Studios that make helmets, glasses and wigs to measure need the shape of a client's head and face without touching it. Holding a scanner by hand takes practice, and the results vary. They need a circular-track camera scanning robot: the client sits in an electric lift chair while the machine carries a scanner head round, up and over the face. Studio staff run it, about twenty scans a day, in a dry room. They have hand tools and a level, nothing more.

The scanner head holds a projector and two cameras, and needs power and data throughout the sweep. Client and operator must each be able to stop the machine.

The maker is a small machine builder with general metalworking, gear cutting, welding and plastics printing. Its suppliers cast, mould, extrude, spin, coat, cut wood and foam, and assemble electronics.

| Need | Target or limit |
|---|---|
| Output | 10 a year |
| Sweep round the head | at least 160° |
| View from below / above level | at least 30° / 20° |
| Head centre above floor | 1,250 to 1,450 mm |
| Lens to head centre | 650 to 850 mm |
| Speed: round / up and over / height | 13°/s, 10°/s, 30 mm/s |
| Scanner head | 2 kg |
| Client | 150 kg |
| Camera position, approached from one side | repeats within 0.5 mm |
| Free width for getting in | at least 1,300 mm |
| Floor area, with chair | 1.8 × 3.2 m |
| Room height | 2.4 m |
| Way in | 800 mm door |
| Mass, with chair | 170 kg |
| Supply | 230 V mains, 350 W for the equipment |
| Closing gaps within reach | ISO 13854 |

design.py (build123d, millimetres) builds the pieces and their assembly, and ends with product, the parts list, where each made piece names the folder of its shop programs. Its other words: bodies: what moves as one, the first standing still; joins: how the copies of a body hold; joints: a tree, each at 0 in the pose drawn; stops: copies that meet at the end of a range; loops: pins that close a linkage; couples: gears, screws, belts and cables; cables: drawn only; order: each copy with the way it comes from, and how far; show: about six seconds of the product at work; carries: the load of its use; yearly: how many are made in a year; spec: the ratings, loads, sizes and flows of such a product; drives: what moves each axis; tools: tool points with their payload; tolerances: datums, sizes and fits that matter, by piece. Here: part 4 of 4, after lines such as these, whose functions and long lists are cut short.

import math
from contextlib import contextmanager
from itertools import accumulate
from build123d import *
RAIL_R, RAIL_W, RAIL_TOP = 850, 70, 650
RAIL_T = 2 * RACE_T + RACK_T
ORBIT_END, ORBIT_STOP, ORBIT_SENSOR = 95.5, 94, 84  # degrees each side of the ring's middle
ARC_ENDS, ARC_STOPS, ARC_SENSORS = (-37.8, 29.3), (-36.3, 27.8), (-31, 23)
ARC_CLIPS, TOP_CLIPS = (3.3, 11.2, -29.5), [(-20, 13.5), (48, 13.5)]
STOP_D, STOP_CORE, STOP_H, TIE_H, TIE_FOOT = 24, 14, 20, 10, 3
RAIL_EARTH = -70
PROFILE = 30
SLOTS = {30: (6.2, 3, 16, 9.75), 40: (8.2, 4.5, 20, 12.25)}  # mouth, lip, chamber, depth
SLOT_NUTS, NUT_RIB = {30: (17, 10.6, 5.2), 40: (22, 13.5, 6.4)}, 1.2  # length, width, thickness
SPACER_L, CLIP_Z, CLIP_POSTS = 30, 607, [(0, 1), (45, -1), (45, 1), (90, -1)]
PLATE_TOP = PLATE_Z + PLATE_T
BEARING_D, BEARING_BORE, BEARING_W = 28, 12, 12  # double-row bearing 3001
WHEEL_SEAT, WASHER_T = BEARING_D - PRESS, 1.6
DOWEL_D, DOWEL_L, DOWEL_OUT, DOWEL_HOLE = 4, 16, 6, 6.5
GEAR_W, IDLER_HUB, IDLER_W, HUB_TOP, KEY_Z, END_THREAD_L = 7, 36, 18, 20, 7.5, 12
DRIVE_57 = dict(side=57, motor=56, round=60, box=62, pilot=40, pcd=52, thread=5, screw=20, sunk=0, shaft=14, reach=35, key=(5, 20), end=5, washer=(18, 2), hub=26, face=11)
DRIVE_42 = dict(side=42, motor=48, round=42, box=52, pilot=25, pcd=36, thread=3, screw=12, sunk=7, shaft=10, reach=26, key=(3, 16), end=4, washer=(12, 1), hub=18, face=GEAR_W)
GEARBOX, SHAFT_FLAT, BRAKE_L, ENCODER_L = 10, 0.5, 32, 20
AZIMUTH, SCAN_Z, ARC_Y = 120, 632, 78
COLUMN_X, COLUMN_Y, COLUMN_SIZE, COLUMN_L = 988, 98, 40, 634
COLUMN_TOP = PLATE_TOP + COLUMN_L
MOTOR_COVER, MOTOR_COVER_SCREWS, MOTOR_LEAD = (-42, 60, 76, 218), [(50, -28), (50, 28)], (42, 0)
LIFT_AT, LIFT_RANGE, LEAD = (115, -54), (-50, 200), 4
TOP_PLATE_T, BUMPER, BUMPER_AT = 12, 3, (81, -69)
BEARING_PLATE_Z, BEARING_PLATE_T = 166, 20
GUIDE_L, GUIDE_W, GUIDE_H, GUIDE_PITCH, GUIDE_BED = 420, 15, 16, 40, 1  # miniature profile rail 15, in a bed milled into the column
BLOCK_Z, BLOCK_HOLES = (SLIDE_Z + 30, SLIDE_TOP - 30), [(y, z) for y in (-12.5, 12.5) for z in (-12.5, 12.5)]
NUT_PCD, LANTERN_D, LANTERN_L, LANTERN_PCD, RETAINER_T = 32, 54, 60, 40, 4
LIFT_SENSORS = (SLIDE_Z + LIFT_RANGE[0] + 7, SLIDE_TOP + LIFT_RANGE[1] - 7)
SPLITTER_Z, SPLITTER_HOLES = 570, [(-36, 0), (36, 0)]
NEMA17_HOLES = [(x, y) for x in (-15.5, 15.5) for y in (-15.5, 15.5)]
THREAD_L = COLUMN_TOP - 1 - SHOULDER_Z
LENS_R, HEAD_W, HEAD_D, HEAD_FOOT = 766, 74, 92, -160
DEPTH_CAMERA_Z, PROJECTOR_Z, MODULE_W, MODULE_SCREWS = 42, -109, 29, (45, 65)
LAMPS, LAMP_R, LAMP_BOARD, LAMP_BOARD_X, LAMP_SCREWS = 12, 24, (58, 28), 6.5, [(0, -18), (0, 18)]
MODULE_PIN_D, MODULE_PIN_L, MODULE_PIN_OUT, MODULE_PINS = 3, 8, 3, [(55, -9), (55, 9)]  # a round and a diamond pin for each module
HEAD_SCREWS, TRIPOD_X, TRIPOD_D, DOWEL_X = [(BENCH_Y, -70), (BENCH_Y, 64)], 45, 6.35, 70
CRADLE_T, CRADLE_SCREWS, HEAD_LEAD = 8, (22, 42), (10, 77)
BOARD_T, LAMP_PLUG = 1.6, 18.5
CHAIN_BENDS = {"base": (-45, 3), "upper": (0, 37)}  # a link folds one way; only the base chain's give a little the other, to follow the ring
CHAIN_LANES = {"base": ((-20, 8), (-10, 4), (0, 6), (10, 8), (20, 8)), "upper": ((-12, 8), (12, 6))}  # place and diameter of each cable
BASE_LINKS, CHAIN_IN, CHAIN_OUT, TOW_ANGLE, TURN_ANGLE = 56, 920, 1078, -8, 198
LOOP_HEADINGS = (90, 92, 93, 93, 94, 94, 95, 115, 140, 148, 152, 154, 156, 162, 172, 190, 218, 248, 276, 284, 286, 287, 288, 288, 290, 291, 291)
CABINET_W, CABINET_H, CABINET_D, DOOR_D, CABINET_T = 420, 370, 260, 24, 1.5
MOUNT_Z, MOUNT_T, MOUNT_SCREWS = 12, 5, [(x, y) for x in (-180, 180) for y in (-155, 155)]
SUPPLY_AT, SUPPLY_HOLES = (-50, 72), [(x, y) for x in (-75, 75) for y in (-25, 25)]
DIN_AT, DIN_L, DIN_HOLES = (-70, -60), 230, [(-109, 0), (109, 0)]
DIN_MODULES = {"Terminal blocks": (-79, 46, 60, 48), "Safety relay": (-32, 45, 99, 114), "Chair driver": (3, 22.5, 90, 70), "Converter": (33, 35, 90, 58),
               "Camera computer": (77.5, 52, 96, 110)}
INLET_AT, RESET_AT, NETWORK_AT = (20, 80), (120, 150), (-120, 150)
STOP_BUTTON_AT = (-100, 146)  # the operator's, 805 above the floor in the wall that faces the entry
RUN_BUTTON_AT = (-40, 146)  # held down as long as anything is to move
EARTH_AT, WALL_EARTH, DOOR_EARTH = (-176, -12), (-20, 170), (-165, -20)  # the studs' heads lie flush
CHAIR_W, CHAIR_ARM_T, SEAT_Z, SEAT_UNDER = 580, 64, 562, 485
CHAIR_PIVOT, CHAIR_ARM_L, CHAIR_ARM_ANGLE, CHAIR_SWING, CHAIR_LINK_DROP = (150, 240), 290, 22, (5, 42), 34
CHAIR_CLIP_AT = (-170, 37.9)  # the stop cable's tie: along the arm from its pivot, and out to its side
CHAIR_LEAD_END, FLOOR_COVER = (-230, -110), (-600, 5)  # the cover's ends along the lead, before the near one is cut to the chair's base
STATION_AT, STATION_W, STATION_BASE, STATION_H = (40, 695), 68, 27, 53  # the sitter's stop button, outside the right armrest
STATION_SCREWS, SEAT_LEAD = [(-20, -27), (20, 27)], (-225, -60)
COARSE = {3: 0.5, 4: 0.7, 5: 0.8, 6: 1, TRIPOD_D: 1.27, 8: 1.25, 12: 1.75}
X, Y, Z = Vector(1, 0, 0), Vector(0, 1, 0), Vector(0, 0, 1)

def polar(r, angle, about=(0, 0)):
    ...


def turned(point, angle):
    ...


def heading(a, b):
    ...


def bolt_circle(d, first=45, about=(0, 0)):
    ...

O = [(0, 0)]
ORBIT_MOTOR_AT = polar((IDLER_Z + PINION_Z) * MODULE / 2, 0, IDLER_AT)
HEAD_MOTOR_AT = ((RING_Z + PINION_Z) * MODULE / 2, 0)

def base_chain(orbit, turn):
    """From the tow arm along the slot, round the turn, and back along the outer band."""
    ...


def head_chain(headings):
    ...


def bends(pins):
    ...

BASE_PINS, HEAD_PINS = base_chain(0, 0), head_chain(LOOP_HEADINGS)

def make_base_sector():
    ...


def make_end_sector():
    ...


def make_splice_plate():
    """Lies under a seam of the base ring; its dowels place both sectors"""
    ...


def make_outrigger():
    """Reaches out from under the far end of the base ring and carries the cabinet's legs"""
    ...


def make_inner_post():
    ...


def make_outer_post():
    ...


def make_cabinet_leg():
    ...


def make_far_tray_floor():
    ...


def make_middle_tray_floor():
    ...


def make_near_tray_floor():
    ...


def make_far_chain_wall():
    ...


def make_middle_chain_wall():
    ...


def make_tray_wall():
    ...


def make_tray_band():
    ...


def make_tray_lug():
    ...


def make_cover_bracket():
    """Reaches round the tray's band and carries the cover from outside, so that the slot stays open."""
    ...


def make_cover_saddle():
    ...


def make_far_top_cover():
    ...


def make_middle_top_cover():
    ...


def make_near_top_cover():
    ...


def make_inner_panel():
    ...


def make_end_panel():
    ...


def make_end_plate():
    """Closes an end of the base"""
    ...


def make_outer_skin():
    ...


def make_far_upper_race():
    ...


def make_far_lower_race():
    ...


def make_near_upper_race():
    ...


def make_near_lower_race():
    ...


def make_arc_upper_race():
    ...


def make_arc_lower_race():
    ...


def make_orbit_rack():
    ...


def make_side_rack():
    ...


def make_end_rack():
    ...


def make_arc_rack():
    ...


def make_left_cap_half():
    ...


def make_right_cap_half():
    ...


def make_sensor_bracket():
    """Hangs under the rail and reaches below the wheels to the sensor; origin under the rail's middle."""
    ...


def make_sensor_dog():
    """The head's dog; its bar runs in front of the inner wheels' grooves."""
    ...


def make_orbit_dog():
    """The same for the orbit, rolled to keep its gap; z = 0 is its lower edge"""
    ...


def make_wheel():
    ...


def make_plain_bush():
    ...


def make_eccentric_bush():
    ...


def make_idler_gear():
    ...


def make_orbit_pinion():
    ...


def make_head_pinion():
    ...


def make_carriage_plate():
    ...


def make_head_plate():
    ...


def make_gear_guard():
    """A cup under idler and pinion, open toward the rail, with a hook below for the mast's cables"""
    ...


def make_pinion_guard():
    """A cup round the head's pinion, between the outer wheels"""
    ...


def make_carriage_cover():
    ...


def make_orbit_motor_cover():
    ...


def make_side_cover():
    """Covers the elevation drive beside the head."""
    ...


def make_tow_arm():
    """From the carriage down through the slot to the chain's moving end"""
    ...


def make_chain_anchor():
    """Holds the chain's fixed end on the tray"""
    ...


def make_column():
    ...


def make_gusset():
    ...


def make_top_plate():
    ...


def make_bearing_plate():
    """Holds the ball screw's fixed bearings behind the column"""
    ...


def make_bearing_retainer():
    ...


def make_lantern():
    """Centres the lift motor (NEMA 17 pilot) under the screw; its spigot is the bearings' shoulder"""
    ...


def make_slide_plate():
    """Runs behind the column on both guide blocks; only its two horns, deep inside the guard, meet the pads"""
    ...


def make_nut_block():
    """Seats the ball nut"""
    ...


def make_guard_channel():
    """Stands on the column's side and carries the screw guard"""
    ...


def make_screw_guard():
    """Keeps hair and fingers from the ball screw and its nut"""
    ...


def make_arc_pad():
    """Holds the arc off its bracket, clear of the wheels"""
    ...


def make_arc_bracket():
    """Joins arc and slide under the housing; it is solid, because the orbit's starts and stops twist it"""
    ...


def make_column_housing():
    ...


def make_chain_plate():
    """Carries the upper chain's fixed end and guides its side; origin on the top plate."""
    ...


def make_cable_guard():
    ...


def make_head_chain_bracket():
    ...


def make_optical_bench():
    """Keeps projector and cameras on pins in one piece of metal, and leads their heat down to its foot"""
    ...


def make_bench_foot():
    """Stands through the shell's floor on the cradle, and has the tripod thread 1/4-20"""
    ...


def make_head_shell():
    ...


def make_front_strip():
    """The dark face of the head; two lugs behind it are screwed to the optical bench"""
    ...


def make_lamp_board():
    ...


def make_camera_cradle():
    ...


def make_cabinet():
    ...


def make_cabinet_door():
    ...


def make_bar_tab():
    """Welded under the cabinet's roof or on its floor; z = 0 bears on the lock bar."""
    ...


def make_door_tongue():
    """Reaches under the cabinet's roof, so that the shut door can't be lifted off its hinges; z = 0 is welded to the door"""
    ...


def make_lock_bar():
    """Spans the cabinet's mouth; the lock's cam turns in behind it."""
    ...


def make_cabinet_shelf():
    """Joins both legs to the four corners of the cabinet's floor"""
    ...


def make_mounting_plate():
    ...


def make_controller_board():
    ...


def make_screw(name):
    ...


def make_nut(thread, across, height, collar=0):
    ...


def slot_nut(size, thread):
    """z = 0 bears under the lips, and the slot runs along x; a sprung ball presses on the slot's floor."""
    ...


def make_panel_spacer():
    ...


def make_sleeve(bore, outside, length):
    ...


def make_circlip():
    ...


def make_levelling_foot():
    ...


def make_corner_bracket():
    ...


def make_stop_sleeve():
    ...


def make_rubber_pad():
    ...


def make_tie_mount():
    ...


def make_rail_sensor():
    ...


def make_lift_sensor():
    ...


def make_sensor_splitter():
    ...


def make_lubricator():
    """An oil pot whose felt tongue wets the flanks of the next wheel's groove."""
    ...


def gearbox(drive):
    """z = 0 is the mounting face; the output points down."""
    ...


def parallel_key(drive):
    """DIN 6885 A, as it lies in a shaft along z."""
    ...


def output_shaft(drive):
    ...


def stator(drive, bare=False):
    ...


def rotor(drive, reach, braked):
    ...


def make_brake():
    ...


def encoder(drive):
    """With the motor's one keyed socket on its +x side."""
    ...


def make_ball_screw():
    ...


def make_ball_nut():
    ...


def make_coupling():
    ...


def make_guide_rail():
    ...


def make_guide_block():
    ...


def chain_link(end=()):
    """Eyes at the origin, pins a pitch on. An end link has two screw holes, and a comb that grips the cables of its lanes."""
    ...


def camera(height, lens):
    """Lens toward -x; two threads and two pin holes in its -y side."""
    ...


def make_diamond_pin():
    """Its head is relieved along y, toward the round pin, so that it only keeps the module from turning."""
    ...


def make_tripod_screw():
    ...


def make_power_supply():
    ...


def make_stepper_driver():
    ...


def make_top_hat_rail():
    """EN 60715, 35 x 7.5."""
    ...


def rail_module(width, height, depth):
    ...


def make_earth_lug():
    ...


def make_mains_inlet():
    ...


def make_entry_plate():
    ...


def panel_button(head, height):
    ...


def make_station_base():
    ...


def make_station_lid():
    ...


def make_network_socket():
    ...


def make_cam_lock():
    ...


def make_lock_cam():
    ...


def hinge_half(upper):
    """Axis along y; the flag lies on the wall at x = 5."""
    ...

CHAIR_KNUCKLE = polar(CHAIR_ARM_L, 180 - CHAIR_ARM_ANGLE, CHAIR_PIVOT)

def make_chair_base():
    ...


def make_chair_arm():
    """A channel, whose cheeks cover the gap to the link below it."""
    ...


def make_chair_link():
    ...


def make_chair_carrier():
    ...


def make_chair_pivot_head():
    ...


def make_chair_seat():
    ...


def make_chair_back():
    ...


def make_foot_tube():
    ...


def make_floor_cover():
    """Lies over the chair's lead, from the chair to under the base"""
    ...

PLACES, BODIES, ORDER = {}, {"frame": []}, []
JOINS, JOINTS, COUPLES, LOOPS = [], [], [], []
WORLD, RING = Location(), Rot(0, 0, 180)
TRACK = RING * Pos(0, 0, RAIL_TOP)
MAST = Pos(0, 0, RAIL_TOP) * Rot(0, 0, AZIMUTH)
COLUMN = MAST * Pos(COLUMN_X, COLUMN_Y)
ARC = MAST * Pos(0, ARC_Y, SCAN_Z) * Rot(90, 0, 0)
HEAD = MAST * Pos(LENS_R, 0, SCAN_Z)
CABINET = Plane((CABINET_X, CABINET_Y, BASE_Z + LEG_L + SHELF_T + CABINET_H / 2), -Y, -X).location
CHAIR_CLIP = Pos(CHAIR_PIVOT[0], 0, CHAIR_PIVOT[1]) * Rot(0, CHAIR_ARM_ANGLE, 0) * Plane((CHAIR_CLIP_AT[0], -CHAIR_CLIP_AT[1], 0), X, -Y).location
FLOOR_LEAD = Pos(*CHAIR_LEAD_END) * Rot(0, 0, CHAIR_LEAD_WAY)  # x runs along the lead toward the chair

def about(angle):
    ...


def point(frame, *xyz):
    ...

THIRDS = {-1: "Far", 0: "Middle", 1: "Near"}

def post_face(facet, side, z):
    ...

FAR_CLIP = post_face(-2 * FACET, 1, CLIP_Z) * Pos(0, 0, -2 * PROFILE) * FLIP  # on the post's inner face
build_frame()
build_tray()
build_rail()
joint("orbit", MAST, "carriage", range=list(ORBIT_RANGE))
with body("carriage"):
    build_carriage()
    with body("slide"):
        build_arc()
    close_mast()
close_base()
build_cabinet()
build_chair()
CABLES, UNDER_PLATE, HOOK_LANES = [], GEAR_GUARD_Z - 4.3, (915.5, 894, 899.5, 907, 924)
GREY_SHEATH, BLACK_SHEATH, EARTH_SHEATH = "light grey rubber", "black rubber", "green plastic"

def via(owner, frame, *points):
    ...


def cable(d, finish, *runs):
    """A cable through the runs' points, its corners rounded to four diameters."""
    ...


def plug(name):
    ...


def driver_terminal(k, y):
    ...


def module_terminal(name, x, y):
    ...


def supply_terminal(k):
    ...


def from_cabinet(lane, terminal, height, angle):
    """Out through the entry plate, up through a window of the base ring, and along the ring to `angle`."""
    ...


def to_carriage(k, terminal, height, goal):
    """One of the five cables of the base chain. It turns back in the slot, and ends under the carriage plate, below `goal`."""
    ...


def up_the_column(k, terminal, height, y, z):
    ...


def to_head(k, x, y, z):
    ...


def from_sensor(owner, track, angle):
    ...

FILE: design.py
def lay_field_cables():
    x, y = ORBIT_MOTOR_AT[0] + MOTOR_LEAD[0] - 2, ORBIT_MOTOR_AT[1]
    cable(8, GREY_SHEATH, to_carriage(4, driver_terminal(2, -30), 140, (x, y - 54)), via("carriage", MAST, (x, y, UNDER_PLATE), (x, y, PLATE_TOP + DRIVE_57["box"] + DRIVE_57["motor"] + 2)))
    x, y, z = LIFT_AT[0], LIFT_AT[1] + 29, BEARING_PLATE_Z - LANTERN_L - DRIVE_42["motor"] - BRAKE_L - ENCODER_L + 2
    cable(8, GREY_SHEATH, to_carriage(0, driver_terminal(0, -30), 160, (COLUMN_X + x, COLUMN_Y + y)), via("carriage", COLUMN, (x, y, z)))
    x = HEAD_MOTOR_AT[0]
    cable(8, GREY_SHEATH, up_the_column(3, driver_terminal(1, -30), 150, -10, 692), to_head(0, 104, -10, 692),
          via("head", ARC, (944, 94, 44), (921, 31, 46), (x + 8, 31, 105), (x, 30, 147)))
    cable(6, GREY_SHEATH, up_the_column(2, module_terminal("Camera computer", 10, -20), 165, -2, 703), to_head(1, 126, -2, 703),
          via("head", HEAD, (950 - LENS_R, *HEAD_LEAD), (56, *HEAD_LEAD), (56, HEAD_LEAD[0], DEPTH_CAMERA_Z + MODULE_W / 2)))
    cable(4, GREY_SHEATH, up_the_column(1, plug("mast"), 175, 10, 684), via("carriage", COLUMN, (72, 14, 684), (72, -12, 680), (0, -33, 684), (0, -33, SPLITTER_Z + 30)))
    for z, port in zip(LIFT_SENSORS, (-18, 18)):
        cable(3, BLACK_SHEATH, via("carriage", COLUMN, (35, -24, z), (18, -26, z), (28, -33, SPLITTER_Z + port), (12, -33, SPLITTER_Z + port)))
    lower = via("slide", ARC, *[(*polar(r, ARC_CLIPS[2] + a), -RAIL_T - TIE_H) for r, a in ((RAIL_R, -0.7), (RAIL_R, 1.5), (900, 4.5))])
    lower += via("slide", COLUMN, (-63, 10, 262), (-63, 10, 600), (-112, 12, 615), (-106, 12, 672))
    upper = via("slide", ARC, *[(*polar(RAIL_R, a), -RAIL_T - TIE_H) for a in (ARC_SENSORS[1] - 4, ARC_CLIPS[1] + 1, ARC_CLIPS[1], ARC_CLIPS[0] + 1, ARC_CLIPS[0] - 6.5)])
    upper += via("slide", COLUMN, (-112, 16, 585), (-84, 16, 672))  # both wires hang in loops that pay out the lift's travel
    for angle, run, y, port in zip(ARC_SENSORS, (lower, upper), (12, 15), (-18, 18)):
        z = COLUMN_TOP + TOP_PLATE_T + TIE_H
        roof = [(-64, y, z), (-30, y, z), (58 + y, y, z), (58 + y, -8, z), (-20 - y, -30, z), (-20 - y, -33, SPLITTER_Z + port), (-12, -33, SPLITTER_Z + port)]
        cable(3, BLACK_SHEATH, from_sensor("slide", ARC, angle), run, via("carriage", COLUMN, *roof))
    clipped = [s for f, side in CLIP_POSTS for s in via("frame", post_face(f, side, CLIP_Z), (0, 18, TIE_H), (0, -18, TIE_H))]
    spare = [(*polar(20, -a, (-30, -8)), max(3, TIE_H - a / 30)) for a in range(60, 361, 30)]  # the lead's spare length hangs in a loop on the last post
    cable(4, "grey rubber", from_cabinet(3, plug("near"), 182, 4), via("frame", RING, (*polar(872, 5), 300), (*polar(872, 5), CLIP_Z)), clipped,
          via("frame", post_face(*CLIP_POSTS[-1], CLIP_Z), *spare, (-8, -58, 0)), from_sensor("frame", TRACK, ORBIT_SENSOR)[::-1])
    cable(4, "grey rubber", from_cabinet(2, plug("far"), 188, -72), via("frame", RING, (*polar(900, -73), 250), (*polar(860, -75), 420), (*polar(860, -75), CLIP_Z)),
          via("frame", FAR_CLIP, (0, 50, TIE_H), (0, -22, TIE_H)), from_sensor("frame", TRACK, -ORBIT_SENSOR)[::-1])
    lug = -RAIL_T - 2.5
    cable(3, EARTH_SHEATH, from_cabinet(0, module_terminal("Terminal blocks", 16, -10), 178, -73), via("frame", RING, (*polar(880, -70), 200)),
          via("frame", TRACK * about(RAIL_EARTH), (RAIL_R, -40, -250), (RAIL_R, -40, lug), (RAIL_R, -18, lug)))
    cable(7, BLACK_SHEATH, from_cabinet(1, module_terminal("Chair driver", 0, -24), 160, 6), via("frame", RING, (*polar(950, 10), 70), (*polar(920, 13), 3.5)),
          via("frame", FLOOR_LEAD, (0, 0, 3.5)))
    for z, end in ((DEPTH_CAMERA_Z, 8), (PROJECTOR_Z, -8)):
        cable(3, BLACK_SHEATH, via("head", HEAD, (72, -5, z), (85, -5, z), (85, -5, end), (72, -5, end)))
    cable(3, BLACK_SHEATH, via("head", HEAD, (LAMP_BOARD_X + BOARD_T, LAMP_PLUG, 0), (25, LAMP_PLUG, 0), (85, 26, 0), (85, 4, 0), (72, 4, 0)))
    # The stop cable crosses both pivots of the chair's arm on their axes, so that the chair's lift doesn't pull at it
    cable(6, BLACK_SHEATH, via("chair seat", WORLD, (*SEAT_LEAD, SEAT_UNDER), (-215, SEAT_LEAD[1], 440), (CHAIR_KNUCKLE[0], -58, CHAIR_KNUCKLE[1])),
          via("chair arm", CHAIR_CLIP, (-18, 0, TIE_H), (14, 0, TIE_H), (28, 0, TIE_H), (70, 0, 36)),
          via("frame", WORLD, (CHAIR_PIVOT[0], -74, CHAIR_PIVOT[1]), (CHAIR_PIVOT[0], -74, 24)))
    (x, z), y, under = STATION_AT, CHAIR_W / 2 + STATION_BASE / 2, SEAT_UNDER - 3
    cable(5, BLACK_SHEATH, via("chair seat", WORLD, (x, y, z - 10), (x, y, z - 90), (x, CHAIR_W / 2 + 4, under + 36), (x, CHAIR_W / 2 - 34, under), (x, SEAT_LEAD[1], under), (*SEAT_LEAD, under)))


def wire_cabinet():
    def lead(d, a, b, height, sheath=BLACK_SHEATH):
        cable(d, sheath, via("frame", CABINET, a, (*a[:2], height), (*b[:2], height), b))

    wall, earth = -CABINET_W / 2, (EARTH_AT[0] + 14, EARTH_AT[1], MOUNT_Z + MOUNT_T + 5)
    for y, colour, end in ((12, "brown", supply_terminal(1)), (0, "blue", supply_terminal(0)), (-12, "green", earth)):
        start = (wall + 24, INLET_AT[0] + y, INLET_AT[1])
        cable(3, colour + " plastic", via("frame", CABINET, start, (wall + 55, *start[1:]), (*end[:2], 55), end))
    lead(3, supply_terminal(2), earth, 62, EARTH_SHEATH)
    lead(3, earth, module_terminal("Terminal blocks", 16, 14), 95, EARTH_SHEATH)
    start, stud = module_terminal("Terminal blocks", 16, 0), (wall + CABINET_T + 2.5, WALL_EARTH[0] - 18, WALL_EARTH[1])
    cable(3, EARTH_SHEATH, via("frame", CABINET, start, (*start[:2], 140), (stud[0], start[1], stud[2]), stud))
    x, y, z = DOOR_EARTH[0], DOOR_EARTH[1] - 18, CABINET_D - CABINET_T - 2.5
    cable(3, EARTH_SHEATH, via("frame", CABINET, stud, (stud[0] + 4, y - 70, stud[2] + 16)), via("door", CABINET, (x, y - 70, z - 4), (x, y, z)))
    end = module_terminal("Camera computer", 0, -30)
    cable(5, "grey rubber", via("frame", CABINET, (wall + 30, *NETWORK_AT), (end[0] - 50, *NETWORK_AT), (*end[:2], NETWORK_AT[1] + 4), end))
    lead(6, supply_terminal(6), module_terminal("Terminal blocks", -15, 10), 110)
    lead(6, module_terminal("Terminal blocks", -12, -10), module_terminal("Safety relay", 0, -14), 172)
    lead(4, module_terminal("Terminal blocks", 0, 10), module_terminal("Converter", 0, 20), 146)
    lead(4, module_terminal("Terminal blocks", 10, 10), plug("supply"), 138)
    lead(4, module_terminal("Converter", 0, -20), module_terminal("Camera computer", -10, -20), 150)
    lead(4, module_terminal("Camera computer", 10, 20), plug("camera"), 150)
    lead(3, module_terminal("Safety relay", 6, 30), plug("relay"), 152)
    lead(4, (*STOP_BUTTON_AT, 45), module_terminal("Safety relay", -14, 30), 160)
    lead(4, (*RUN_BUTTON_AT, 45), plug("run"), 70)
    lead(4, module_terminal("Safety relay", 8, -28), module_terminal("Chair driver", -5, -14), 156)
    lead(5, module_terminal("Safety relay", 8, 0), module_terminal("Chair driver", 5, 0), 160)
    lead(4, plug("chair"), module_terminal("Chair driver", 0, 22), 142)
    end = module_terminal("Safety relay", -6, 30)
    cable(3, BLACK_SHEATH, via("frame", CABINET, (wall + 45, *RESET_AT), (end[0], *RESET_AT), (*end[:2], RESET_AT[1]), end))
    for k, axis in enumerate(("lift", "elevation", "orbit")):
        lead(5, module_terminal("Safety relay", 0, 8 * k), driver_terminal(k, -8), 195)
        lead(4, plug(axis), driver_terminal(k, 36), 128)
        if axis != "orbit":
            lead(3, plug(axis + " brake"), driver_terminal(k, 14), 120)


lay_field_cables()
wire_cabinet()


def base_chain_pose(orbit):
    """The turn of the chain follows the carriage so far that the fixed end stays on its anchor."""
    share = CHAIN_OUT / (CHAIN_IN + CHAIN_OUT)
    turn = orbit * (1 - share)
    for _ in range(5):
        pins = base_chain(orbit, turn)
        turn -= share * ((heading((0, 0), pins[-1]) - heading((0, 0), BASE_PINS[-1]) + 180) % 360 - 180)
    changes = enumerate(zip(bends(pins), bends(BASE_PINS)), 1)
    return {f"base pin {k}": round(now - drawn, 4) for k, (now, drawn) in changes if k < BASE_LINKS - 1 and k not in (3, 48)}


def upper_chain_pose(lift, elevation):
    """Leads the chain's end to the head; each link gives as far as it is from its stops."""
    (low, high), (x, y), angles = CHAIN_BENDS["upper"], HEAD_PINS[-1], bends(HEAD_PINS)
    goal = Vector(*turned((x, y - SCAN_Z), elevation), sum(angles) + elevation) + (SCAN_Z + lift) * Y
    for share in [0.2] * 10 + [1] * 4:
        pins = head_chain(accumulate(angles, initial=LOOP_HEADINGS[0]))
        levers = [Z + Z.cross(Vector(pins[-1]) - Vector(pin)) * math.radians(1) for pin in pins[1:-1]]
        gives = [lever * ((a - low) * (high - a)) for lever, a in zip(levers, angles)]
        u, v, w = [sum((give * lever.dot(way) for give, lever in zip(gives, levers)), Vector()) for way in (X, Y, Z)]
        miss = (goal - Vector(*pins[-1], sum(angles))) * share
        pull = (v.cross(w) * miss.X + w.cross(u) * miss.Y + u.cross(v) * miss.Z) / u.dot(v.cross(w))
        angles = [a + give.dot(pull) for a, give in zip(angles, gives)]
    changes = enumerate(zip(angles[:-1], bends(HEAD_PINS)), 1)
    return {f"upper pin {k}": round(now - drawn, 4) for k, (now, drawn) in changes if k not in (7, 17)}


def scan():
    """Rises to the sitter's face and sweeps round it, while the head looks from above and from below."""
    frames = []
    for orbit in range(2, 101, 2):
        height = {"lift": min(2 * orbit, 60), "chair lift": min(orbit / 6, 8)}
        elevation = round(16 * math.sin(math.radians(2.7 * orbit)), 2)
        chains = {**base_chain_pose(orbit), **upper_chain_pose(height["lift"], elevation)}
        frames.append({"move": {**height, "orbit": orbit, "elevation": elevation, **chains}, "seconds": 0.155, "steady": True})
    return frames


# ======================================================================== pieces
ALUMINIUM, PROFILE_ALLOY, SHEET_ALLOY = "aluminium 6061-T6", "aluminium 6063-T6", "aluminium 5052-H32"
WHITE, BLACK = "white paint", "black plastic"
MADE = [
    (ALUMINIUM, "aluminium", ["Base sector", "End sector", "Outrigger", "Carriage plate", "Head plate", "Top plate", "Bearing plate", "Bearing retainer", "Lantern",
                              "Slide plate", "Nut block", "Arc pad", "Arc bracket", "Cabinet shelf", "Splice plate", "Optical bench", "Bench foot"]),
    (ALUMINIUM, WHITE, ["Cover bracket", "Camera cradle"]),
    (ALUMINIUM, "black paint", ["Gusset"]),
    (PROFILE_ALLOY, "aluminium", ["Inner post", "Outer post", "Cabinet leg", "Column"]),
    (SHEET_ALLOY, WHITE, [*[f"{third} {kind}" for third in THIRDS.values() for kind in ("tray floor", "top cover")], "Tray wall", "Tray band", "Tray lug",
                          "Inner panel", "End panel", "End plate", "Outer skin", "Chain plate", "Cable guard", "Guard channel", "Screw guard",
                          "Cabinet", "Cabinet door", "Bar tab", "Door tongue", "Far chain wall", "Middle chain wall"]),
    (SHEET_ALLOY, "aluminium", ["Mounting plate"]),
    ("mild steel S235", "zinc steel", ["Sensor bracket", "Lock bar", "Sensor dog", "Orbit dog", "Tow arm", "Chain anchor"]),
    ("alloy steel 42CrMo4", "nickel", [f"{track} {level} race" for track in ("Far", "Near", "Arc") for level in ("upper", "lower")]),
    ("steel C45", "blackened steel", ["Orbit rack", "Side rack", "End rack", "Arc rack", "Idler gear", "Orbit pinion", "Head pinion"]),
    ("stainless steel 420", "stainless steel", ["Wheel"]),
    ("steel C45", "nickel", ["Plain bush", "Eccentric bush"]),
    ("PA12", "white plastic", ["Cover saddle", "Left cap half", "Right cap half", "Carriage cover", "Orbit motor cover", "Side cover", "Column housing",
                               "Head chain bracket", "Head shell", "Gear guard", "Pinion guard"]),
    ("PA12", "dark grey plastic", ["Front strip"]),
    ("FR4", "green plastic", ["Controller board", "Lamp board"]),
]
ORBIT_RACKS = ("Orbit rack", "Side rack", "End rack")
TRACK_RACKS = {"Far": ORBIT_RACKS, "Near": ORBIT_RACKS, "Arc": ("Arc rack",)}
SCREW_STANDARDS = {"Cap screw": "ISO4762", "Button screw": "ISO7380", "Countersunk screw": "ISO10642", "Set screw": "ISO4026", "Tapping screw": "TAPPING",
                   "Locking nut": "ISO10511", "Thin nut": "ISO4035", "Washer": "ISO7089", "Standoff": "STANDOFF", "Earth stud": "STUD"}


def thread(d, start, end, pitch=None, male=False):
    return {"male": male, "d": d, "pitch": pitch or COARSE[d], "from": list(start), "to": list(end)}


def tapped(points, d, z0, z1, pitch=None):
    return [thread(d, (*p, z0), (*p, z1), pitch) for p in points]


def bought(name, material, finish, grams, threads=None, **words):
    return {"bought": name, "material": material, "finish": finish, "grams": grams, **({"threads": threads} if threads else {}), **words}


def motor_pieces(label, name, drive, grams):
    faces = {"gearbox": tapped(bolt_circle(drive["pcd"]), drive["thread"], 0, 10), "output shaft": tapped(O, drive["end"], -drive["reach"], END_THREAD_L - drive["reach"]),
             "stator": None if "gearbox" in grams else tapped(NEMA17_HOLES, 3, 0, 5)}
    return {f"{label} {part}": bought(name, "steel", "black paint" if part in ("stator", "brake", "encoder") else "steel", g, faces.get(part)) for part, g in grams.items()}


CHAIN_NAME = "energy chain 56 x 27 inside, pitch 35, bend radius 46, reverse radius 670, opening bars"
UPPER_CHAIN_NAME = "energy chain 56 x 27 inside, pitch 35, bend radius 55, self-supporting, no reverse bend, opening bars"
STATION_NAME = "latching mushroom emergency stop switch in a box 68 x 68 with cable gland, 2 NC, 24 V 3 A"
STOP_NAME = "stop bush 24 x 20, urethane 90 Shore A cast on a steel core 14 x 6.2"
CHAIR_NAME = "electric salon chair, 24 V 4 A linear actuator geared for 750 N m at the arm, with end switches and potentiometer, 150 kg"
BALL_SCREW_NAME = f"ball screw and nut 12 x {LEAD}, thread {THREAD_L} long, 8.8 kN"
GUIDE_NAME = f"profile rail and carriage miniature 15, long, {GUIDE_L} long, 6.37 kN"
LOCK_NAME, HINGE_NAME = "cam lock 19 x 30 with keyed knob, cam 40", "weld-on bullet hinge 10 x 40, aluminium"
WHEEL_BEARING, THRUST_BEARING = "double-row angular contact ball bearing 3001-2RS, 12 x 28 x 12", "angular contact ball bearing 7000-2RS, 10 x 26 x 8"
CAMERA_THREADS = [thread(3, (x, -MODULE_W / 2, 0), (x, 5 - MODULE_W / 2, 0)) for x in MODULE_SCREWS]
BUTTON_THREAD = [thread(22, (0, 0, 0), (0, 0, -13), 1, True)]
PIECES = {
    **{name: {"folder": name.lower().replace(" ", "_"), "material": material, "finish": finish} for material, finish, names in MADE for name in names},
    **{name: {"bought": f"{standard} {name.split()[-1]}", "finish": "zinc steel"} for kind, standard in SCREW_STANDARDS.items() for name in PLACES if name.startswith(kind)},
    **{f"{kind} nut M{d}": bought(f"slot nut M{d} with sprung ball, for {size} profile with slot {SLOTS[size][0]:.0f}", "mild steel", "zinc steel", grams,
                                  tapped(O, d, NUT_RIB, -SLOT_NUTS[size][2]))
       for kind, size, grams, threads in (("Post", PROFILE, 6, (5, 6)), ("Column", COLUMN_SIZE, 14, (3, 5, 6))) for d in threads},
    **{f"{label} key": bought("gearbox key {0} x {0} x {1} with round ends, DIN 6885".format(*drive["key"]), "steel C45", "steel", grams)
       for label, drive, grams in (("Orbit", DRIVE_57, 3.7), ("Elevation", DRIVE_42, 1.1))},
    "Orbit end washer": bought("extra large washer ISO 7094, 5.5 x 18 x 2", "steel", "zinc steel", 3.6),
    "Elevation end washer": bought("large washer ISO 7093, 4.3 x 12 x 1", "steel", "zinc steel", 0.8),
    "Cover screw 3x12": bought("countersunk thread-forming screw for plastics 3 x 12", "steel", "zinc steel", 0.6, [thread(3, (0, 0, -2), (0, 0, -12), -1.34, True)]),
    "Dowel pin": {"bought": "ISO2338 4x16"},
    "Module pin": {"bought": "ISO2338 3x8"},
    "Diamond pin": bought("diamond locating pin 3 x 8, hardened and ground, head 2.98, shank 3 m6", "steel", "ground steel", 0.4),
    "Rubber pad": {"bought": "FOOT 10x3"},
    "Top bearing": {"bought": "BEARING 608"},
    "Thrust bearing inner": bought(THRUST_BEARING, "bearing steel", "steel", 7),
    "Thrust bearing outer": bought(THRUST_BEARING, "bearing steel", "steel", 12),
    "Wheel bearing inner": bought(WHEEL_BEARING, "bearing steel", "steel", 11),
    "Wheel bearing outer": bought(WHEEL_BEARING, "bearing steel", "steel", 20),
    "Circlip": bought("bore circlip DIN 472 28 x 1.2, groove 29.4 x 1.3", "spring steel", "blackened spring steel", 1.8),
    "Screw spacer": bought("spacer sleeve 10 x 14 x 5, ground", "steel", "steel", 3),
    "Panel spacer": bought(f"hexagon standoff M5 x {SPACER_L}, male and female, 10 across flats", "steel", "zinc steel", 20,
                           [thread(5, (0, 0, 0), (0, 0, -8), male=True), *tapped(O, 5, SPACER_L, SPACER_L - 12)]),
    "Levelling foot": bought("levelling foot M12 x 80, base 60", "steel", "zinc steel", 110, [thread(12, (0, 0, 108), (0, 0, 28), male=True)]),
    "Corner bracket": bought("die-cast corner bracket 45 x 45 x 28 for 30 profile", "aluminium", "aluminium", 40),
    "Stop core": bought(STOP_NAME, "steel", "zinc steel", 19),
    "Stop sleeve": bought(STOP_NAME, "polyurethane", "#8f7d1c plastic", 7),
    "Tie mount": bought("screw-on saddle with cable tie", "PA6", BLACK, 2),
    "Lubricator": bought("felt wheel lubricator with oil pot", "steel", "steel", 30),
    "Rail sensor": bought("inductive proximity sensor 8 x 8, side face, 24 V NPN, 3 mm", "PBT", BLACK, 12),
    "Lift sensor": bought("inductive proximity sensor 8 x 8, end face, 24 V NPN, 2 mm on all metals", "PBT", BLACK, 12),
    "Sensor splitter": bought("sensor splitter box, 4 x M8, 24 V", "PBT", BLACK, 45),
    "Chain link": bought(CHAIN_NAME, "PA6", BLACK, 24),
    "Base end link": bought(CHAIN_NAME, "PA6", BLACK, 26),
    "Upper chain link": bought(UPPER_CHAIN_NAME, "PA6", BLACK, 24),
    "Upper end link": bought(UPPER_CHAIN_NAME, "PA6", BLACK, 26),
    **motor_pieces("Orbit", "closed-loop stepper motor NEMA 23, 24 V 2.8 A 1.2 N m, with planetary gearbox 10:1, keyed shaft", DRIVE_57,
                   {"gearbox": 640, "output shaft": 260, "stator": 520, "rotor": 180, "encoder": 70}),
    **motor_pieces("Elevation", "closed-loop stepper motor NEMA 17, 24 V 2 A 0.55 N m, with 24 V brake and planetary gearbox 10:1, keyed shaft", DRIVE_42,
                   {"gearbox": 270, "output shaft": 100, "stator": 280, "rotor": 90, "brake": 160, "encoder": 40}),
    **motor_pieces("Lift", "closed-loop stepper motor NEMA 17, 24 V 2 A 0.55 N m, with 24 V brake", DRIVE_42, {"stator": 280, "rotor": 90, "brake": 160, "encoder": 40}),
    "Coupling": bought("beam coupling 19 x 25, bores 5 and 8", "aluminium", "aluminium", 15, [thread(4, (9.5, 0, z), (r, 0, z)) for z, r in ((-7.5, 2.5), (7.5, 4))]),
    "Ball screw": bought(BALL_SCREW_NAME, "bearing steel", "bright steel", 415, [thread(10, (0, 0, -36), (0, 0, -20), 1, True)]),
    "Ball nut": bought(BALL_SCREW_NAME, "bearing steel", "grey steel", 137),
    "Guide rail": bought(GUIDE_NAME, "bearing steel", "ground steel", 445),
    "Guide block": bought(GUIDE_NAME, "bearing steel", "ground steel", 92, tapped(BLOCK_HOLES, 3, GUIDE_H, GUIDE_H - 4)),
    "Colour camera": bought("colour camera 12 MP with 16 mm lens, 12 V 3 W", "aluminium", BLACK, 150, CAMERA_THREADS),
    "Depth camera": bought("infrared depth camera with lens, 12 V 3 W", "aluminium", BLACK, 130, CAMERA_THREADS),
    "Projector": bought("infrared pattern projector, 12 V 5 W", "aluminium", BLACK, 170, CAMERA_THREADS),
    "Tripod screw": bought("knurled tripod screw 1/4-20 x 19", "steel", "blackened steel", 40, [thread(TRIPOD_D, (0, 0, 0), (0, 0, 19), male=True)]),
    "Power supply": bought("enclosed power supply 230 V to 24 V 14.6 A 350 W", "aluminium", "aluminium", 760, tapped(SUPPLY_HOLES, 4, 0, 4)),
    "Stepper driver": bought("closed-loop stepper driver 24 V 5 A, with ready output", "aluminium", BLACK, 280),
    "Top hat rail": bought(f"top hat rail EN 60715 35 x 7.5 x {DIN_L}", "steel", "zinc steel", 65),
    "Terminal blocks": bought("rail terminal blocks 2.5 mm2: four with fuses of 2, 3.15, 5 and 6.3 A, two for 0 V, one for earth", "PA6", "grey plastic", 95),
    "Safety relay": bought("two-channel safety relay 24 V, 6 contacts of 8 A and a signal contact", "PA6", "yellow plastic", 380),
    "Chair driver": bought("rail reversing driver for a DC motor, 24 V 5 A, with current limit", "PA6", "grey plastic", 100),
    "Converter": bought("rail converter 24 V to 12 V 5 A", "PA6", "grey plastic", 210),
    "Camera computer": bought("rail computer for image capture, 12 V 25 W", "aluminium", "grey plastic", 350),
    "Earth lug": bought("ring terminal M4", "copper", "tin", 1),
    "Toothed washer": bought("toothed lock washer DIN 6798 A 4.3", "spring steel", "zinc steel", 0.14),
    "Mains inlet": bought("IEC C14 inlet with switch and fuse, 250 V 4 A, snap-in", "PA6", BLACK, 28),
    "Entry plate": bought("cable entry plate with 9 slit strain-relief grommets, snap-in", "TPE", "grey plastic", 20),
    "Stop button": bought("latching mushroom emergency stop switch 22 mm, 2 NC, 24 V 3 A", "PA6", "red plastic", 60, BUTTON_THREAD),
    "Stop station base": bought(STATION_NAME, "ABS", "grey plastic", 71),
    "Stop station lid": bought(STATION_NAME, "ABS", "yellow plastic", 40),
    "Stop station head": bought(STATION_NAME, "PA6", "red plastic", 28),
    "Reset button": bought("push button 22 mm, 1 NO, 24 V", "PA6", "blue plastic", 35, BUTTON_THREAD),
    "Run button": bought("push button 22 mm, spring return, 2 NO, 24 V", "PA6", BLACK, 35, BUTTON_THREAD),
    "Network socket": bought("RJ45 panel coupler for a 22 mm hole", "PA6", BLACK, 18, BUTTON_THREAD),
    "Button nut": bought("ring nut M22 x 1 for 22 mm buttons", "PA6", BLACK, 3, tapped(O, 22, 0, 6, 1)),
    "Hinge pin half": bought(HINGE_NAME, "aluminium 6061", WHITE, 7),
    "Hinge sleeve half": bought(HINGE_NAME, "aluminium 6061", WHITE, 5),
    "Cam lock": bought(LOCK_NAME, "zinc die-cast", "chrome", 60, [thread(19, (0, 0, 0), (0, 0, -16), 1, True)]),
    "Lock nut": bought(LOCK_NAME, "zinc steel", "zinc steel", 3, tapped(O, 19, 0, 3, 1)),
    "Lock cam": bought(LOCK_NAME, "zinc steel", "zinc steel", 22),
    "Chair base": bought(CHAIR_NAME, "steel", "black paint", 19000),
    "Chair arm": bought(CHAIR_NAME, "steel", "black paint", 2400, [thread(5, (CHAIR_CLIP_AT[0], -CHAIR_CLIP_AT[1], 0), (CHAIR_CLIP_AT[0], -25, 0))]),
    "Chair link": bought(CHAIR_NAME, "steel", "black paint", 1400),
    "Chair carrier": bought(CHAIR_NAME, "steel", "black paint", 2500),
    "Chair pivot head": bought(CHAIR_NAME, "steel", "zinc steel", 8),
    "Chair seat": bought(CHAIR_NAME, "upholstered plywood", "#cfc6a8 plastic", 10500),
    "Chair back": bought(CHAIR_NAME, "upholstered plywood", "#cfc6a8 plastic", 3000),
    "Foot tube": bought(CHAIR_NAME, "steel", "chrome", 1200),
    "Floor cover": bought(f"self-adhesive floor cable cover 60 x 12, channel 16 x 8, cut to {FLOOR_COVER[1] - FLOOR_COVER[0]}", "TPE", BLACK, 250),
}


def copies(name, piece):
    return [at * piece for at in PLACES[name]]


if __name__ == "__main__":
    assembly = Compound(children=[
        *copies("Base sector", make_base_sector()),  # Base sector
        *copies("End sector", make_end_sector()),  # End sector
        *copies("Splice plate", make_splice_plate()),  # Splice plate
        *copies("Inner post", make_inner_post()),  # Inner post
        *copies("Outer post", make_outer_post()),  # Outer post
        *copies("Cap screw M6x20", make_screw("ISO4762 M6x20")),  # Cap screw M6x20
        *copies("Outrigger", make_outrigger()),  # Outrigger
        *copies("Cabinet leg", make_cabinet_leg()),  # Cabinet leg
        *copies("Cap screw M8x20", make_screw("ISO4762 M8x20")),  # Cap screw M8x20
        *copies("Levelling foot", make_levelling_foot()),  # Levelling foot
        *copies("Thin nut M12", make_nut(12, 18, 6)),  # Thin nut M12
        *copies("Post nut M6", slot_nut(PROFILE, 6)),  # Post nut M6
        *copies("Far tray floor", make_far_tray_floor()),  # Far tray floor
        *copies("Tray wall", make_tray_wall()),  # Tray wall
        *copies("Far chain wall", make_far_chain_wall()),  # Far chain wall
        *copies("Middle chain wall", make_middle_chain_wall()),  # Middle chain wall
        *copies("Tray band", make_tray_band()),  # Tray band
        *copies("Tray lug", make_tray_lug()),  # Tray lug
        *copies("Corner bracket", make_corner_bracket()),  # Corner bracket
        *copies("Countersunk screw M6x20", make_screw("ISO10642 M6x20")),  # Countersunk screw M6x20
        *copies("Locking nut M6", make_nut(6, 10, 5.2, 1.8)),  # Locking nut M6
        *copies("Cap screw M6x12", make_screw("ISO4762 M6x12")),  # Cap screw M6x12
        *copies("Middle tray floor", make_middle_tray_floor()),  # Middle tray floor
        *copies("Near tray floor", make_near_tray_floor()),  # Near tray floor
        *copies("Countersunk screw M6x16", make_screw("ISO10642 M6x16")),  # Countersunk screw M6x16
        *copies("Post nut M5", slot_nut(PROFILE, 5)),  # Post nut M5
        *copies("Tie mount", make_tie_mount()),  # Tie mount
        *copies("Button screw M5x10", make_screw("ISO7380 M5x10")),  # Button screw M5x10
        *copies("Chain anchor", make_chain_anchor()),  # Chain anchor
        *copies("Base end link", chain_link(CHAIN_LANES["base"])),  # Base end link
        *copies("Button screw M4x8", make_screw("ISO7380 M4x8")),  # Button screw M4x8
        *copies("Button screw M4x10", make_screw("ISO7380 M4x10")),  # Button screw M4x10
        *copies("Far lower race", make_far_lower_race()),  # Far lower race
        *copies("Near lower race", make_near_lower_race()),  # Near lower race
        *copies("Orbit rack", make_orbit_rack()),  # Orbit rack
        *copies("Side rack", make_side_rack()),  # Side rack
        *copies("End rack", make_end_rack()),  # End rack
        *copies("Far upper race", make_far_upper_race()),  # Far upper race
        *copies("Near upper race", make_near_upper_race()),  # Near upper race
        *copies("Countersunk screw M6x30", make_screw("ISO10642 M6x30")),  # Countersunk screw M6x30
        *copies("Earth lug", make_earth_lug()),  # Earth lug
        *copies("Toothed washer", make_sleeve(4.3, 8, 0.5)),  # Toothed washer
        *copies("Button screw M4x6", make_screw("ISO7380 M4x6")),  # Button screw M4x6
        *copies("Stop core", make_sleeve(6.2, STOP_CORE, STOP_H)),  # Stop core
        *copies("Stop sleeve", make_stop_sleeve()),  # Stop sleeve
        *copies("Button screw M6x40", make_screw("ISO7380 M6x40")),  # Button screw M6x40
        *copies("Right cap half", make_right_cap_half()),  # Right cap half
        *copies("Countersunk screw M3x10", make_screw("ISO10642 M3x10")),  # Countersunk screw M3x10
        *copies("Left cap half", make_left_cap_half()),  # Left cap half
        *copies("Sensor bracket", make_sensor_bracket()),  # Sensor bracket
        *copies("Button screw M3x8", make_screw("ISO7380 M3x8")),  # Button screw M3x8
        *copies("Rail sensor", make_rail_sensor()),  # Rail sensor
        *copies("Cap screw M3x16", make_screw("ISO4762 M3x16")),  # Cap screw M3x16
        *copies("Locking nut M3", make_nut(3, 5.5, 2.4, 1.6)),  # Locking nut M3
        *copies("Carriage plate", make_carriage_plate()),  # Carriage plate
        *copies("Column", make_column()),  # Column
        *copies("Cap screw M8x25", make_screw("ISO4762 M8x25")),  # Cap screw M8x25
        *copies("Gusset", make_gusset()),  # Gusset
        *copies("Washer M6", make_sleeve(6.4, 12, WASHER_T)),  # Washer M6
        *copies("Button screw M6x20", make_screw("ISO7380 M6x20")),  # Button screw M6x20
        *copies("Cap screw M4x20", make_screw("ISO4762 M4x20")),  # Cap screw M4x20
        *copies("Tow arm", make_tow_arm()),  # Tow arm
        *copies("Cap screw M4x16", make_screw("ISO4762 M4x16")),  # Cap screw M4x16
        *copies("Wheel", make_wheel()),  # Wheel
        *copies("Wheel bearing outer", make_sleeve(17.52, BEARING_D, BEARING_W)),  # Wheel bearing outer
        *copies("Wheel bearing inner", make_sleeve(BEARING_BORE, 17.5, BEARING_W)),  # Wheel bearing inner
        *copies("Circlip", make_circlip()),  # Circlip
        *copies("Plain bush", make_plain_bush()),  # Plain bush
        *copies("Button screw M8x35", make_screw("ISO7380 M8x35")),  # Button screw M8x35
        *copies("Sensor dog", make_sensor_dog()),  # Sensor dog
        *copies("Orbit dog", make_orbit_dog()),  # Orbit dog
        *copies("Column nut M3", slot_nut(COLUMN_SIZE, 3)),  # Column nut M3
        *copies("Column nut M5", slot_nut(COLUMN_SIZE, 5)),  # Column nut M5
        *copies("Column nut M6", slot_nut(COLUMN_SIZE, 6)),  # Column nut M6
        *copies("Guide rail", make_guide_rail()),  # Guide rail
        *copies("Cap screw M3x12", make_screw("ISO4762 M3x12")),  # Cap screw M3x12
        *copies("Guide block", make_guide_block()),  # Guide block
        *copies("Slide plate", make_slide_plate()),  # Slide plate
        *copies("Cap screw M3x10", make_screw("ISO4762 M3x10")),  # Cap screw M3x10
        *copies("Ball screw", make_ball_screw()),  # Ball screw
        *copies("Ball nut", make_ball_nut()),  # Ball nut
        *copies("Nut block", make_nut_block()),  # Nut block
        *copies("Bearing retainer", make_bearing_retainer()),  # Bearing retainer
        *copies("Bearing plate", make_bearing_plate()),  # Bearing plate
        *copies("Thrust bearing inner", make_sleeve(10, 15, 8)),  # Thrust bearing inner
        *copies("Thrust bearing outer", make_sleeve(15.1, 26, 8)),  # Thrust bearing outer
        *copies("Screw spacer", make_sleeve(10.1, 14, 5)),  # Screw spacer
        *copies("Thin nut M10x1", make_nut(10, 16, 5)),  # Thin nut M10x1
        *copies("Lantern", make_lantern()),  # Lantern
        *copies("Lift stator", stator(DRIVE_42, True)),  # Lift stator
        *copies("Lift encoder", encoder(DRIVE_42)),  # Lift encoder
        *copies("Lift brake", make_brake()),  # Lift brake
        *copies("Lift rotor", rotor(DRIVE_42, 24, True)),  # Lift rotor
        *copies("Cap screw M3x30", make_screw("ISO4762 M3x30")),  # Cap screw M3x30
        *copies("Coupling", make_coupling()),  # Coupling
        *copies("Set screw M4x5", make_screw("ISO4026 M4x5")),  # Set screw M4x5
        *copies("Countersunk screw M4x35", make_screw("ISO10642 M4x35")),  # Countersunk screw M4x35
        *copies("Cap screw M6x30", make_screw("ISO4762 M6x30")),  # Cap screw M6x30
        *copies("Rubber pad", make_rubber_pad()),  # Rubber pad
        *copies("Top plate", make_top_plate()),  # Top plate
        *copies("Top bearing", make_sleeve(8, 22, 7)),  # Top bearing
        *copies("Countersunk screw M8x25", make_screw("ISO10642 M8x25")),  # Countersunk screw M8x25
        *copies("Lift sensor", make_lift_sensor()),  # Lift sensor
        *copies("Sensor splitter", make_sensor_splitter()),  # Sensor splitter
        *copies("Idler gear", make_idler_gear()),  # Idler gear
        *copies("Orbit gearbox", gearbox(DRIVE_57)),  # Orbit gearbox
        *copies("Orbit stator", stator(DRIVE_57)),  # Orbit stator
        *copies("Orbit encoder", encoder(DRIVE_57)),  # Orbit encoder
        *copies("Orbit rotor", rotor(DRIVE_57, 25.5, False)),  # Orbit rotor
        *copies("Orbit output shaft", output_shaft(DRIVE_57)),  # Orbit output shaft
        *copies("Cap screw M5x20", make_screw("ISO4762 M5x20")),  # Cap screw M5x20
        *copies("Orbit pinion", make_orbit_pinion()),  # Orbit pinion
        *copies("Orbit key", parallel_key(DRIVE_57)),  # Orbit key
        *copies("Orbit end washer", make_sleeve(5.5, *DRIVE_57["washer"])),  # Orbit end washer
        *copies("Orbit motor cover", make_orbit_motor_cover()),  # Orbit motor cover
        *copies("Carriage cover", make_carriage_cover()),  # Carriage cover
        *copies("Tapping screw 3.5x22", make_screw("TAPPING 3.5x22")),  # Tapping screw 3.5x22
        *copies("Gear guard", make_gear_guard()),  # Gear guard
        *copies("Cap screw M4x40", make_screw("ISO4762 M4x40")),  # Cap screw M4x40
        *copies("Eccentric bush", make_eccentric_bush()),  # Eccentric bush
        *copies("Washer M8", make_sleeve(8.4, 16, WASHER_T)),  # Washer M8
        *copies("Lubricator", make_lubricator()),  # Lubricator
        *copies("Cap screw M4x30", make_screw("ISO4762 M4x30")),  # Cap screw M4x30
        *copies("Arc bracket", make_arc_bracket()),  # Arc bracket
        *copies("Cap screw M4x12", make_screw("ISO4762 M4x12")),  # Cap screw M4x12
        *copies("Arc pad", make_arc_pad()),  # Arc pad
        *copies("Arc lower race", make_arc_lower_race()),  # Arc lower race
        *copies("Arc rack", make_arc_rack()),  # Arc rack
        *copies("Arc upper race", make_arc_upper_race()),  # Arc upper race
        *copies("Head plate", make_head_plate()),  # Head plate
        *copies("Elevation gearbox", gearbox(DRIVE_42)),  # Elevation gearbox
        *copies("Elevation stator", stator(DRIVE_42)),  # Elevation stator
        *copies("Elevation encoder", encoder(DRIVE_42)),  # Elevation encoder
        *copies("Elevation brake", make_brake()),  # Elevation brake
        *copies("Elevation rotor", rotor(DRIVE_42, 15.5, True)),  # Elevation rotor
        *copies("Elevation output shaft", output_shaft(DRIVE_42)),  # Elevation output shaft
        *copies("Cap screw M3x20", make_screw("ISO4762 M3x20")),  # Cap screw M3x20
        *copies("Head pinion", make_head_pinion()),  # Head pinion
        *copies("Elevation key", parallel_key(DRIVE_42)),  # Elevation key
        *copies("Elevation end washer", make_sleeve(4.3, *DRIVE_42["washer"])),  # Elevation end washer
        *copies("Head chain bracket", make_head_chain_bracket()),  # Head chain bracket
        *copies("Side cover", make_side_cover()),  # Side cover
        *copies("Pinion guard", make_pinion_guard()),  # Pinion guard
        *copies("Button screw M3x35", make_screw("ISO7380 M3x35")),  # Button screw M3x35
        *copies("Camera cradle", make_camera_cradle()),  # Camera cradle
        *copies("Countersunk screw M5x16", make_screw("ISO10642 M5x16")),  # Countersunk screw M5x16
        *copies("Dowel pin", make_sleeve(0, DOWEL_D, DOWEL_L)),  # Dowel pin
        *copies("Countersunk screw M6x60", make_screw("ISO10642 M6x60")),  # Countersunk screw M6x60

        *copies("Head shell", make_head_shell()),  # Head shell
        *copies("Optical bench", make_optical_bench()),  # Optical bench
        *copies("Bench foot", make_bench_foot()),  # Bench foot
        *copies("Module pin", make_sleeve(0, MODULE_PIN_D, MODULE_PIN_L)),  # Module pin
        *copies("Diamond pin", make_diamond_pin()),  # Diamond pin
        *copies("Button screw M3x10", make_screw("ISO7380 M3x10")),  # Button screw M3x10
        *copies("Front strip", make_front_strip()),  # Front strip
        *copies("Lamp board", make_lamp_board()),  # Lamp board
        *copies("Tapping screw 2.2x6.5", make_screw("TAPPING 2.2x6.5")),  # Tapping screw 2.2x6.5
        *copies("Depth camera", camera(MODULE_W, 22)),  # Depth camera
        *copies("Colour camera", camera(MODULE_W, 26)),  # Colour camera
        *copies("Projector", camera(38, 26)),  # Projector
        *copies("Tapping screw 3.5x13", make_screw("TAPPING 3.5x13")),  # Tapping screw 3.5x13
        *copies("Tripod screw", make_tripod_screw()),  # Tripod screw
        *copies("Button screw M5x8", make_screw("ISO7380 M5x8")),  # Button screw M5x8
        *copies("Column housing", make_column_housing()),  # Column housing
        *copies("Guard channel", make_guard_channel()),  # Guard channel
        *copies("Screw guard", make_screw_guard()),  # Screw guard
        *copies("Locking nut M4", make_nut(4, 7, 3.2, 1.8)),  # Locking nut M4
        *copies("Chain plate", make_chain_plate()),  # Chain plate
        *copies("Cable guard", make_cable_guard()),  # Cable guard
        *copies("Upper end link", chain_link(CHAIN_LANES["upper"])),  # Upper end link
        *copies("Button screw M4x12", make_screw("ISO7380 M4x12")),  # Button screw M4x12
        *copies("Chain link", chain_link()),  # Chain link
        *copies("Upper chain link", chain_link()),  # Upper chain link
        *copies("Cover bracket", make_cover_bracket()),  # Cover bracket
        *copies("Cover saddle", make_cover_saddle()),  # Cover saddle
        *copies("Button screw M5x12", make_screw("ISO7380 M5x12")),  # Button screw M5x12
        *copies("Cap screw M5x16", make_screw("ISO4762 M5x16")),  # Cap screw M5x16
        *copies("Far top cover", make_far_top_cover()),  # Far top cover
        *copies("Middle top cover", make_middle_top_cover()),  # Middle top cover
        *copies("Near top cover", make_near_top_cover()),  # Near top cover
        *copies("Cover screw 3x12", make_screw("PT 3x12")),  # Cover screw 3x12
        *copies("Panel spacer", make_panel_spacer()),  # Panel spacer
        *copies("End panel", make_end_panel()),  # End panel
        *copies("End plate", make_end_plate()),  # End plate
        *copies("Stop button", panel_button(40, 32)),  # Stop button
        *copies("Button nut", make_sleeve(22, 29, 6)),  # Button nut
        *copies("Inner panel", make_inner_panel()),  # Inner panel
        *copies("Outer skin", make_outer_skin()),  # Outer skin
        *copies("Cabinet shelf", make_cabinet_shelf()),  # Cabinet shelf
        *copies("Cabinet", make_cabinet()),  # Cabinet
        *copies("Hinge pin half", hinge_half(False)),  # Hinge pin half
        *copies("Bar tab", make_bar_tab()),  # Bar tab
        *copies("Earth stud M4x10", make_sleeve(0, 4, 10)),  # Earth stud M4x10
        *copies("Standoff M4x12", make_sleeve(4, 7.1, 12)),  # Standoff M4x12
        *copies("Mounting plate", make_mounting_plate()),  # Mounting plate
        *copies("Standoff M3x10", make_sleeve(3, 4.2, 10)),  # Standoff M3x10
        *copies("Controller board", make_controller_board()),  # Controller board
        *copies("Power supply", make_power_supply()),  # Power supply
        *copies("Stepper driver", make_stepper_driver()),  # Stepper driver
        *copies("Top hat rail", make_top_hat_rail()),  # Top hat rail
        *copies("Terminal blocks", rail_module(*DIN_MODULES["Terminal blocks"][1:])),  # Terminal blocks
        *copies("Safety relay", rail_module(*DIN_MODULES["Safety relay"][1:])),  # Safety relay
        *copies("Chair driver", rail_module(*DIN_MODULES["Chair driver"][1:])),  # Chair driver
        *copies("Converter", rail_module(*DIN_MODULES["Converter"][1:])),  # Converter
        *copies("Camera computer", rail_module(*DIN_MODULES["Camera computer"][1:])),  # Camera computer
        *copies("Entry plate", make_entry_plate()),  # Entry plate
        *copies("Mains inlet", make_mains_inlet()),  # Mains inlet
        *copies("Reset button", panel_button(24, 12)),  # Reset button
        *copies("Run button", panel_button(24, 12)),  # Run button
        *copies("Network socket", make_network_socket()),  # Network socket
        *copies("Lock bar", make_lock_bar()),  # Lock bar
        *copies("Cabinet door", make_cabinet_door()),  # Cabinet door
        *copies("Door tongue", make_door_tongue()),  # Door tongue
        *copies("Hinge sleeve half", hinge_half(True)),  # Hinge sleeve half
        *copies("Cam lock", make_cam_lock()),  # Cam lock
        *copies("Lock nut", make_nut(19, 22, 3)),  # Lock nut
        *copies("Lock cam", make_lock_cam()),  # Lock cam
        *copies("Chair base", make_chair_base()),  # Chair base
        *copies("Chair arm", make_chair_arm()),  # Chair arm
        *copies("Chair link", make_chair_link()),  # Chair link
        *copies("Chair carrier", make_chair_carrier()),  # Chair carrier
        *copies("Chair pivot head", make_chair_pivot_head()),  # Chair pivot head
        *copies("Chair seat", make_chair_seat()),  # Chair seat
        *copies("Chair back", make_chair_back()),  # Chair back
        *copies("Foot tube", make_foot_tube()),  # Foot tube
        *copies("Floor cover", make_floor_cover()),  # Floor cover
        *copies("Stop station base", make_station_base()),  # Stop station base
        *copies("Stop station lid", make_station_lid()),  # Stop station lid
        *copies("Stop station head", panel_button(40, 32)),  # Stop station head
    ])

product = {
    "name": "Circular-track camera scanning robot",
    "yearly": 10,
    "pieces": PIECES,
    "bodies": BODIES,
    "joins": JOINS,  # studs and standoffs are clinched, and every metal thread that rides on a carriage has medium threadlocker
    # Each track is a matched set. Its races and racks are screwed together on the bench, underside up, with a gauge rack across every joint,
    # and the dowel holes are drilled and reamed through all layers from a jig that sits in the teeth. The pieces are marked with their place
    # and parted; the races' holes are then eased to a sliding fit, and their bevels are cut from these holes.
    # The base ring likewise: it is bolted up and set to its radius, then reamed through splice plates and sectors, and marked.
    "tolerances": {"together": [*[[f"{track} {level} race", core] for track, cores in TRACK_RACKS.items() for level in ("upper", "lower") for core in cores],
                                ["Base sector", "Splice plate"], ["End sector", "Splice plate"]]},
    "joints": JOINTS,
    "couples": COUPLES,  # the wheels drive nothing: they roll along, pressed to the rail by the eccentric bushes
    "loops": LOOPS,
    "stops": [{"joint": "lift", "at": at, "between": ["Slide plate-1", f"Rubber pad-{k}"]} for k, at in enumerate(LIFT_RANGE, 1)],
    "drives": [
        {"joint": "orbit", "by": ["Orbit stator-1", "Orbit rotor-1"], "rated": 150, "peak": 220, "speed": 13},
        {"joint": "lift", "by": ["Lift stator-1", "Lift rotor-1"], "rated": 380, "peak": 700, "speed": 30, "brake": True},
        {"joint": "elevation", "by": ["Elevation stator-1", "Elevation rotor-1"], "rated": 70, "peak": 105, "speed": 10, "brake": True},
        {"joint": "chair lift", "by": ["Chair base-1", "Chair arm-1"], "rated": 750, "peak": 900, "speed": 2.6, "brake": True},
    ],
    "tools": [{"on": "Camera cradle-1", "at": point(HEAD, TRIPOD_X, 0, HEAD_FOOT), "payload_kg": 2}],
    # Mains 230 V 1.8 A: C14 inlet, switch and 4 A fuse in the live core, earth on its own screw in the mounting plate.
    # Earth: that screw -> power supply and earth terminal -> studs in cabinet and door, and a screw in the rail, which bonds the posts.
    # 24 V 14.6 A: power supply -> fused terminals -> controller board (2 A), converter (3.15 A), safety relay (6.3 A for the steppers, 5 A for the chair).
    # Switched 24 V: two of the relay's contacts in series -> three stepper drivers; two more -> chair driver; a fifth -> relay K1 on the board and both brakes, 0.45 A.
    # The stop buttons on cabinet and armrest lie in series in both of the relay's loops; the reset button closes it again.
    # The three drivers' ready outputs lie in series with K1's coil: if one trips or is unplugged, K1 drops both brakes and all step and chair commands; input A6.
    # The run button's first contact lies in series with K1's coil too, behind A6, so that K1 drops when the button is let go; its second contact: input A8.
    # 12 V 5 A: converter -> camera computer -> 6 mm camera cable (power, trigger, data) -> cameras, projector and lamp ring, 1.1 A.
    # Orders and images: network socket <-> camera computer <-> controller board.
    # 5 V 0.5 A: switching regulator on the controller board -> processor and the drivers' step inputs.
    # Orbit motor 2.8 A and encoder: driver 3 (5 A), 8 mm hybrid cable through the base chain.
    # Lift motor 2 A, encoder and brake: driver 1, 8 mm hybrid cable through the base chain; brake output Q1.
    # Elevation motor 2 A, encoder and brake: driver 2, 8 mm hybrid cable through both chains and the column; brake output Q2.
    # Sensors: two of the orbit on 4 mm cables of their own; two each of lift and elevation by the splitter and a 4 mm cable; inputs A0 to A5.
    # Each stays on from its edge, which is the axis's reference, right up to the stop: an axis homes away from a sensor that is on, and only creeps there.
    # Chair actuator 4 A: chair driver, run and way from the board; its potentiometer: input A7. One 7 mm cable carries both, and the loops of the armrest's stop button.
    "cables": CABLES,
    "order": ORDER,  # the chains are bought clipped together, and go in whole
    "show": scan(),
    "carries": [{"on": ["Chair seat-1"], "newtons": 1500}],
    "spec": {"grams": 170000, "volts": 230, "watts": 350},
}
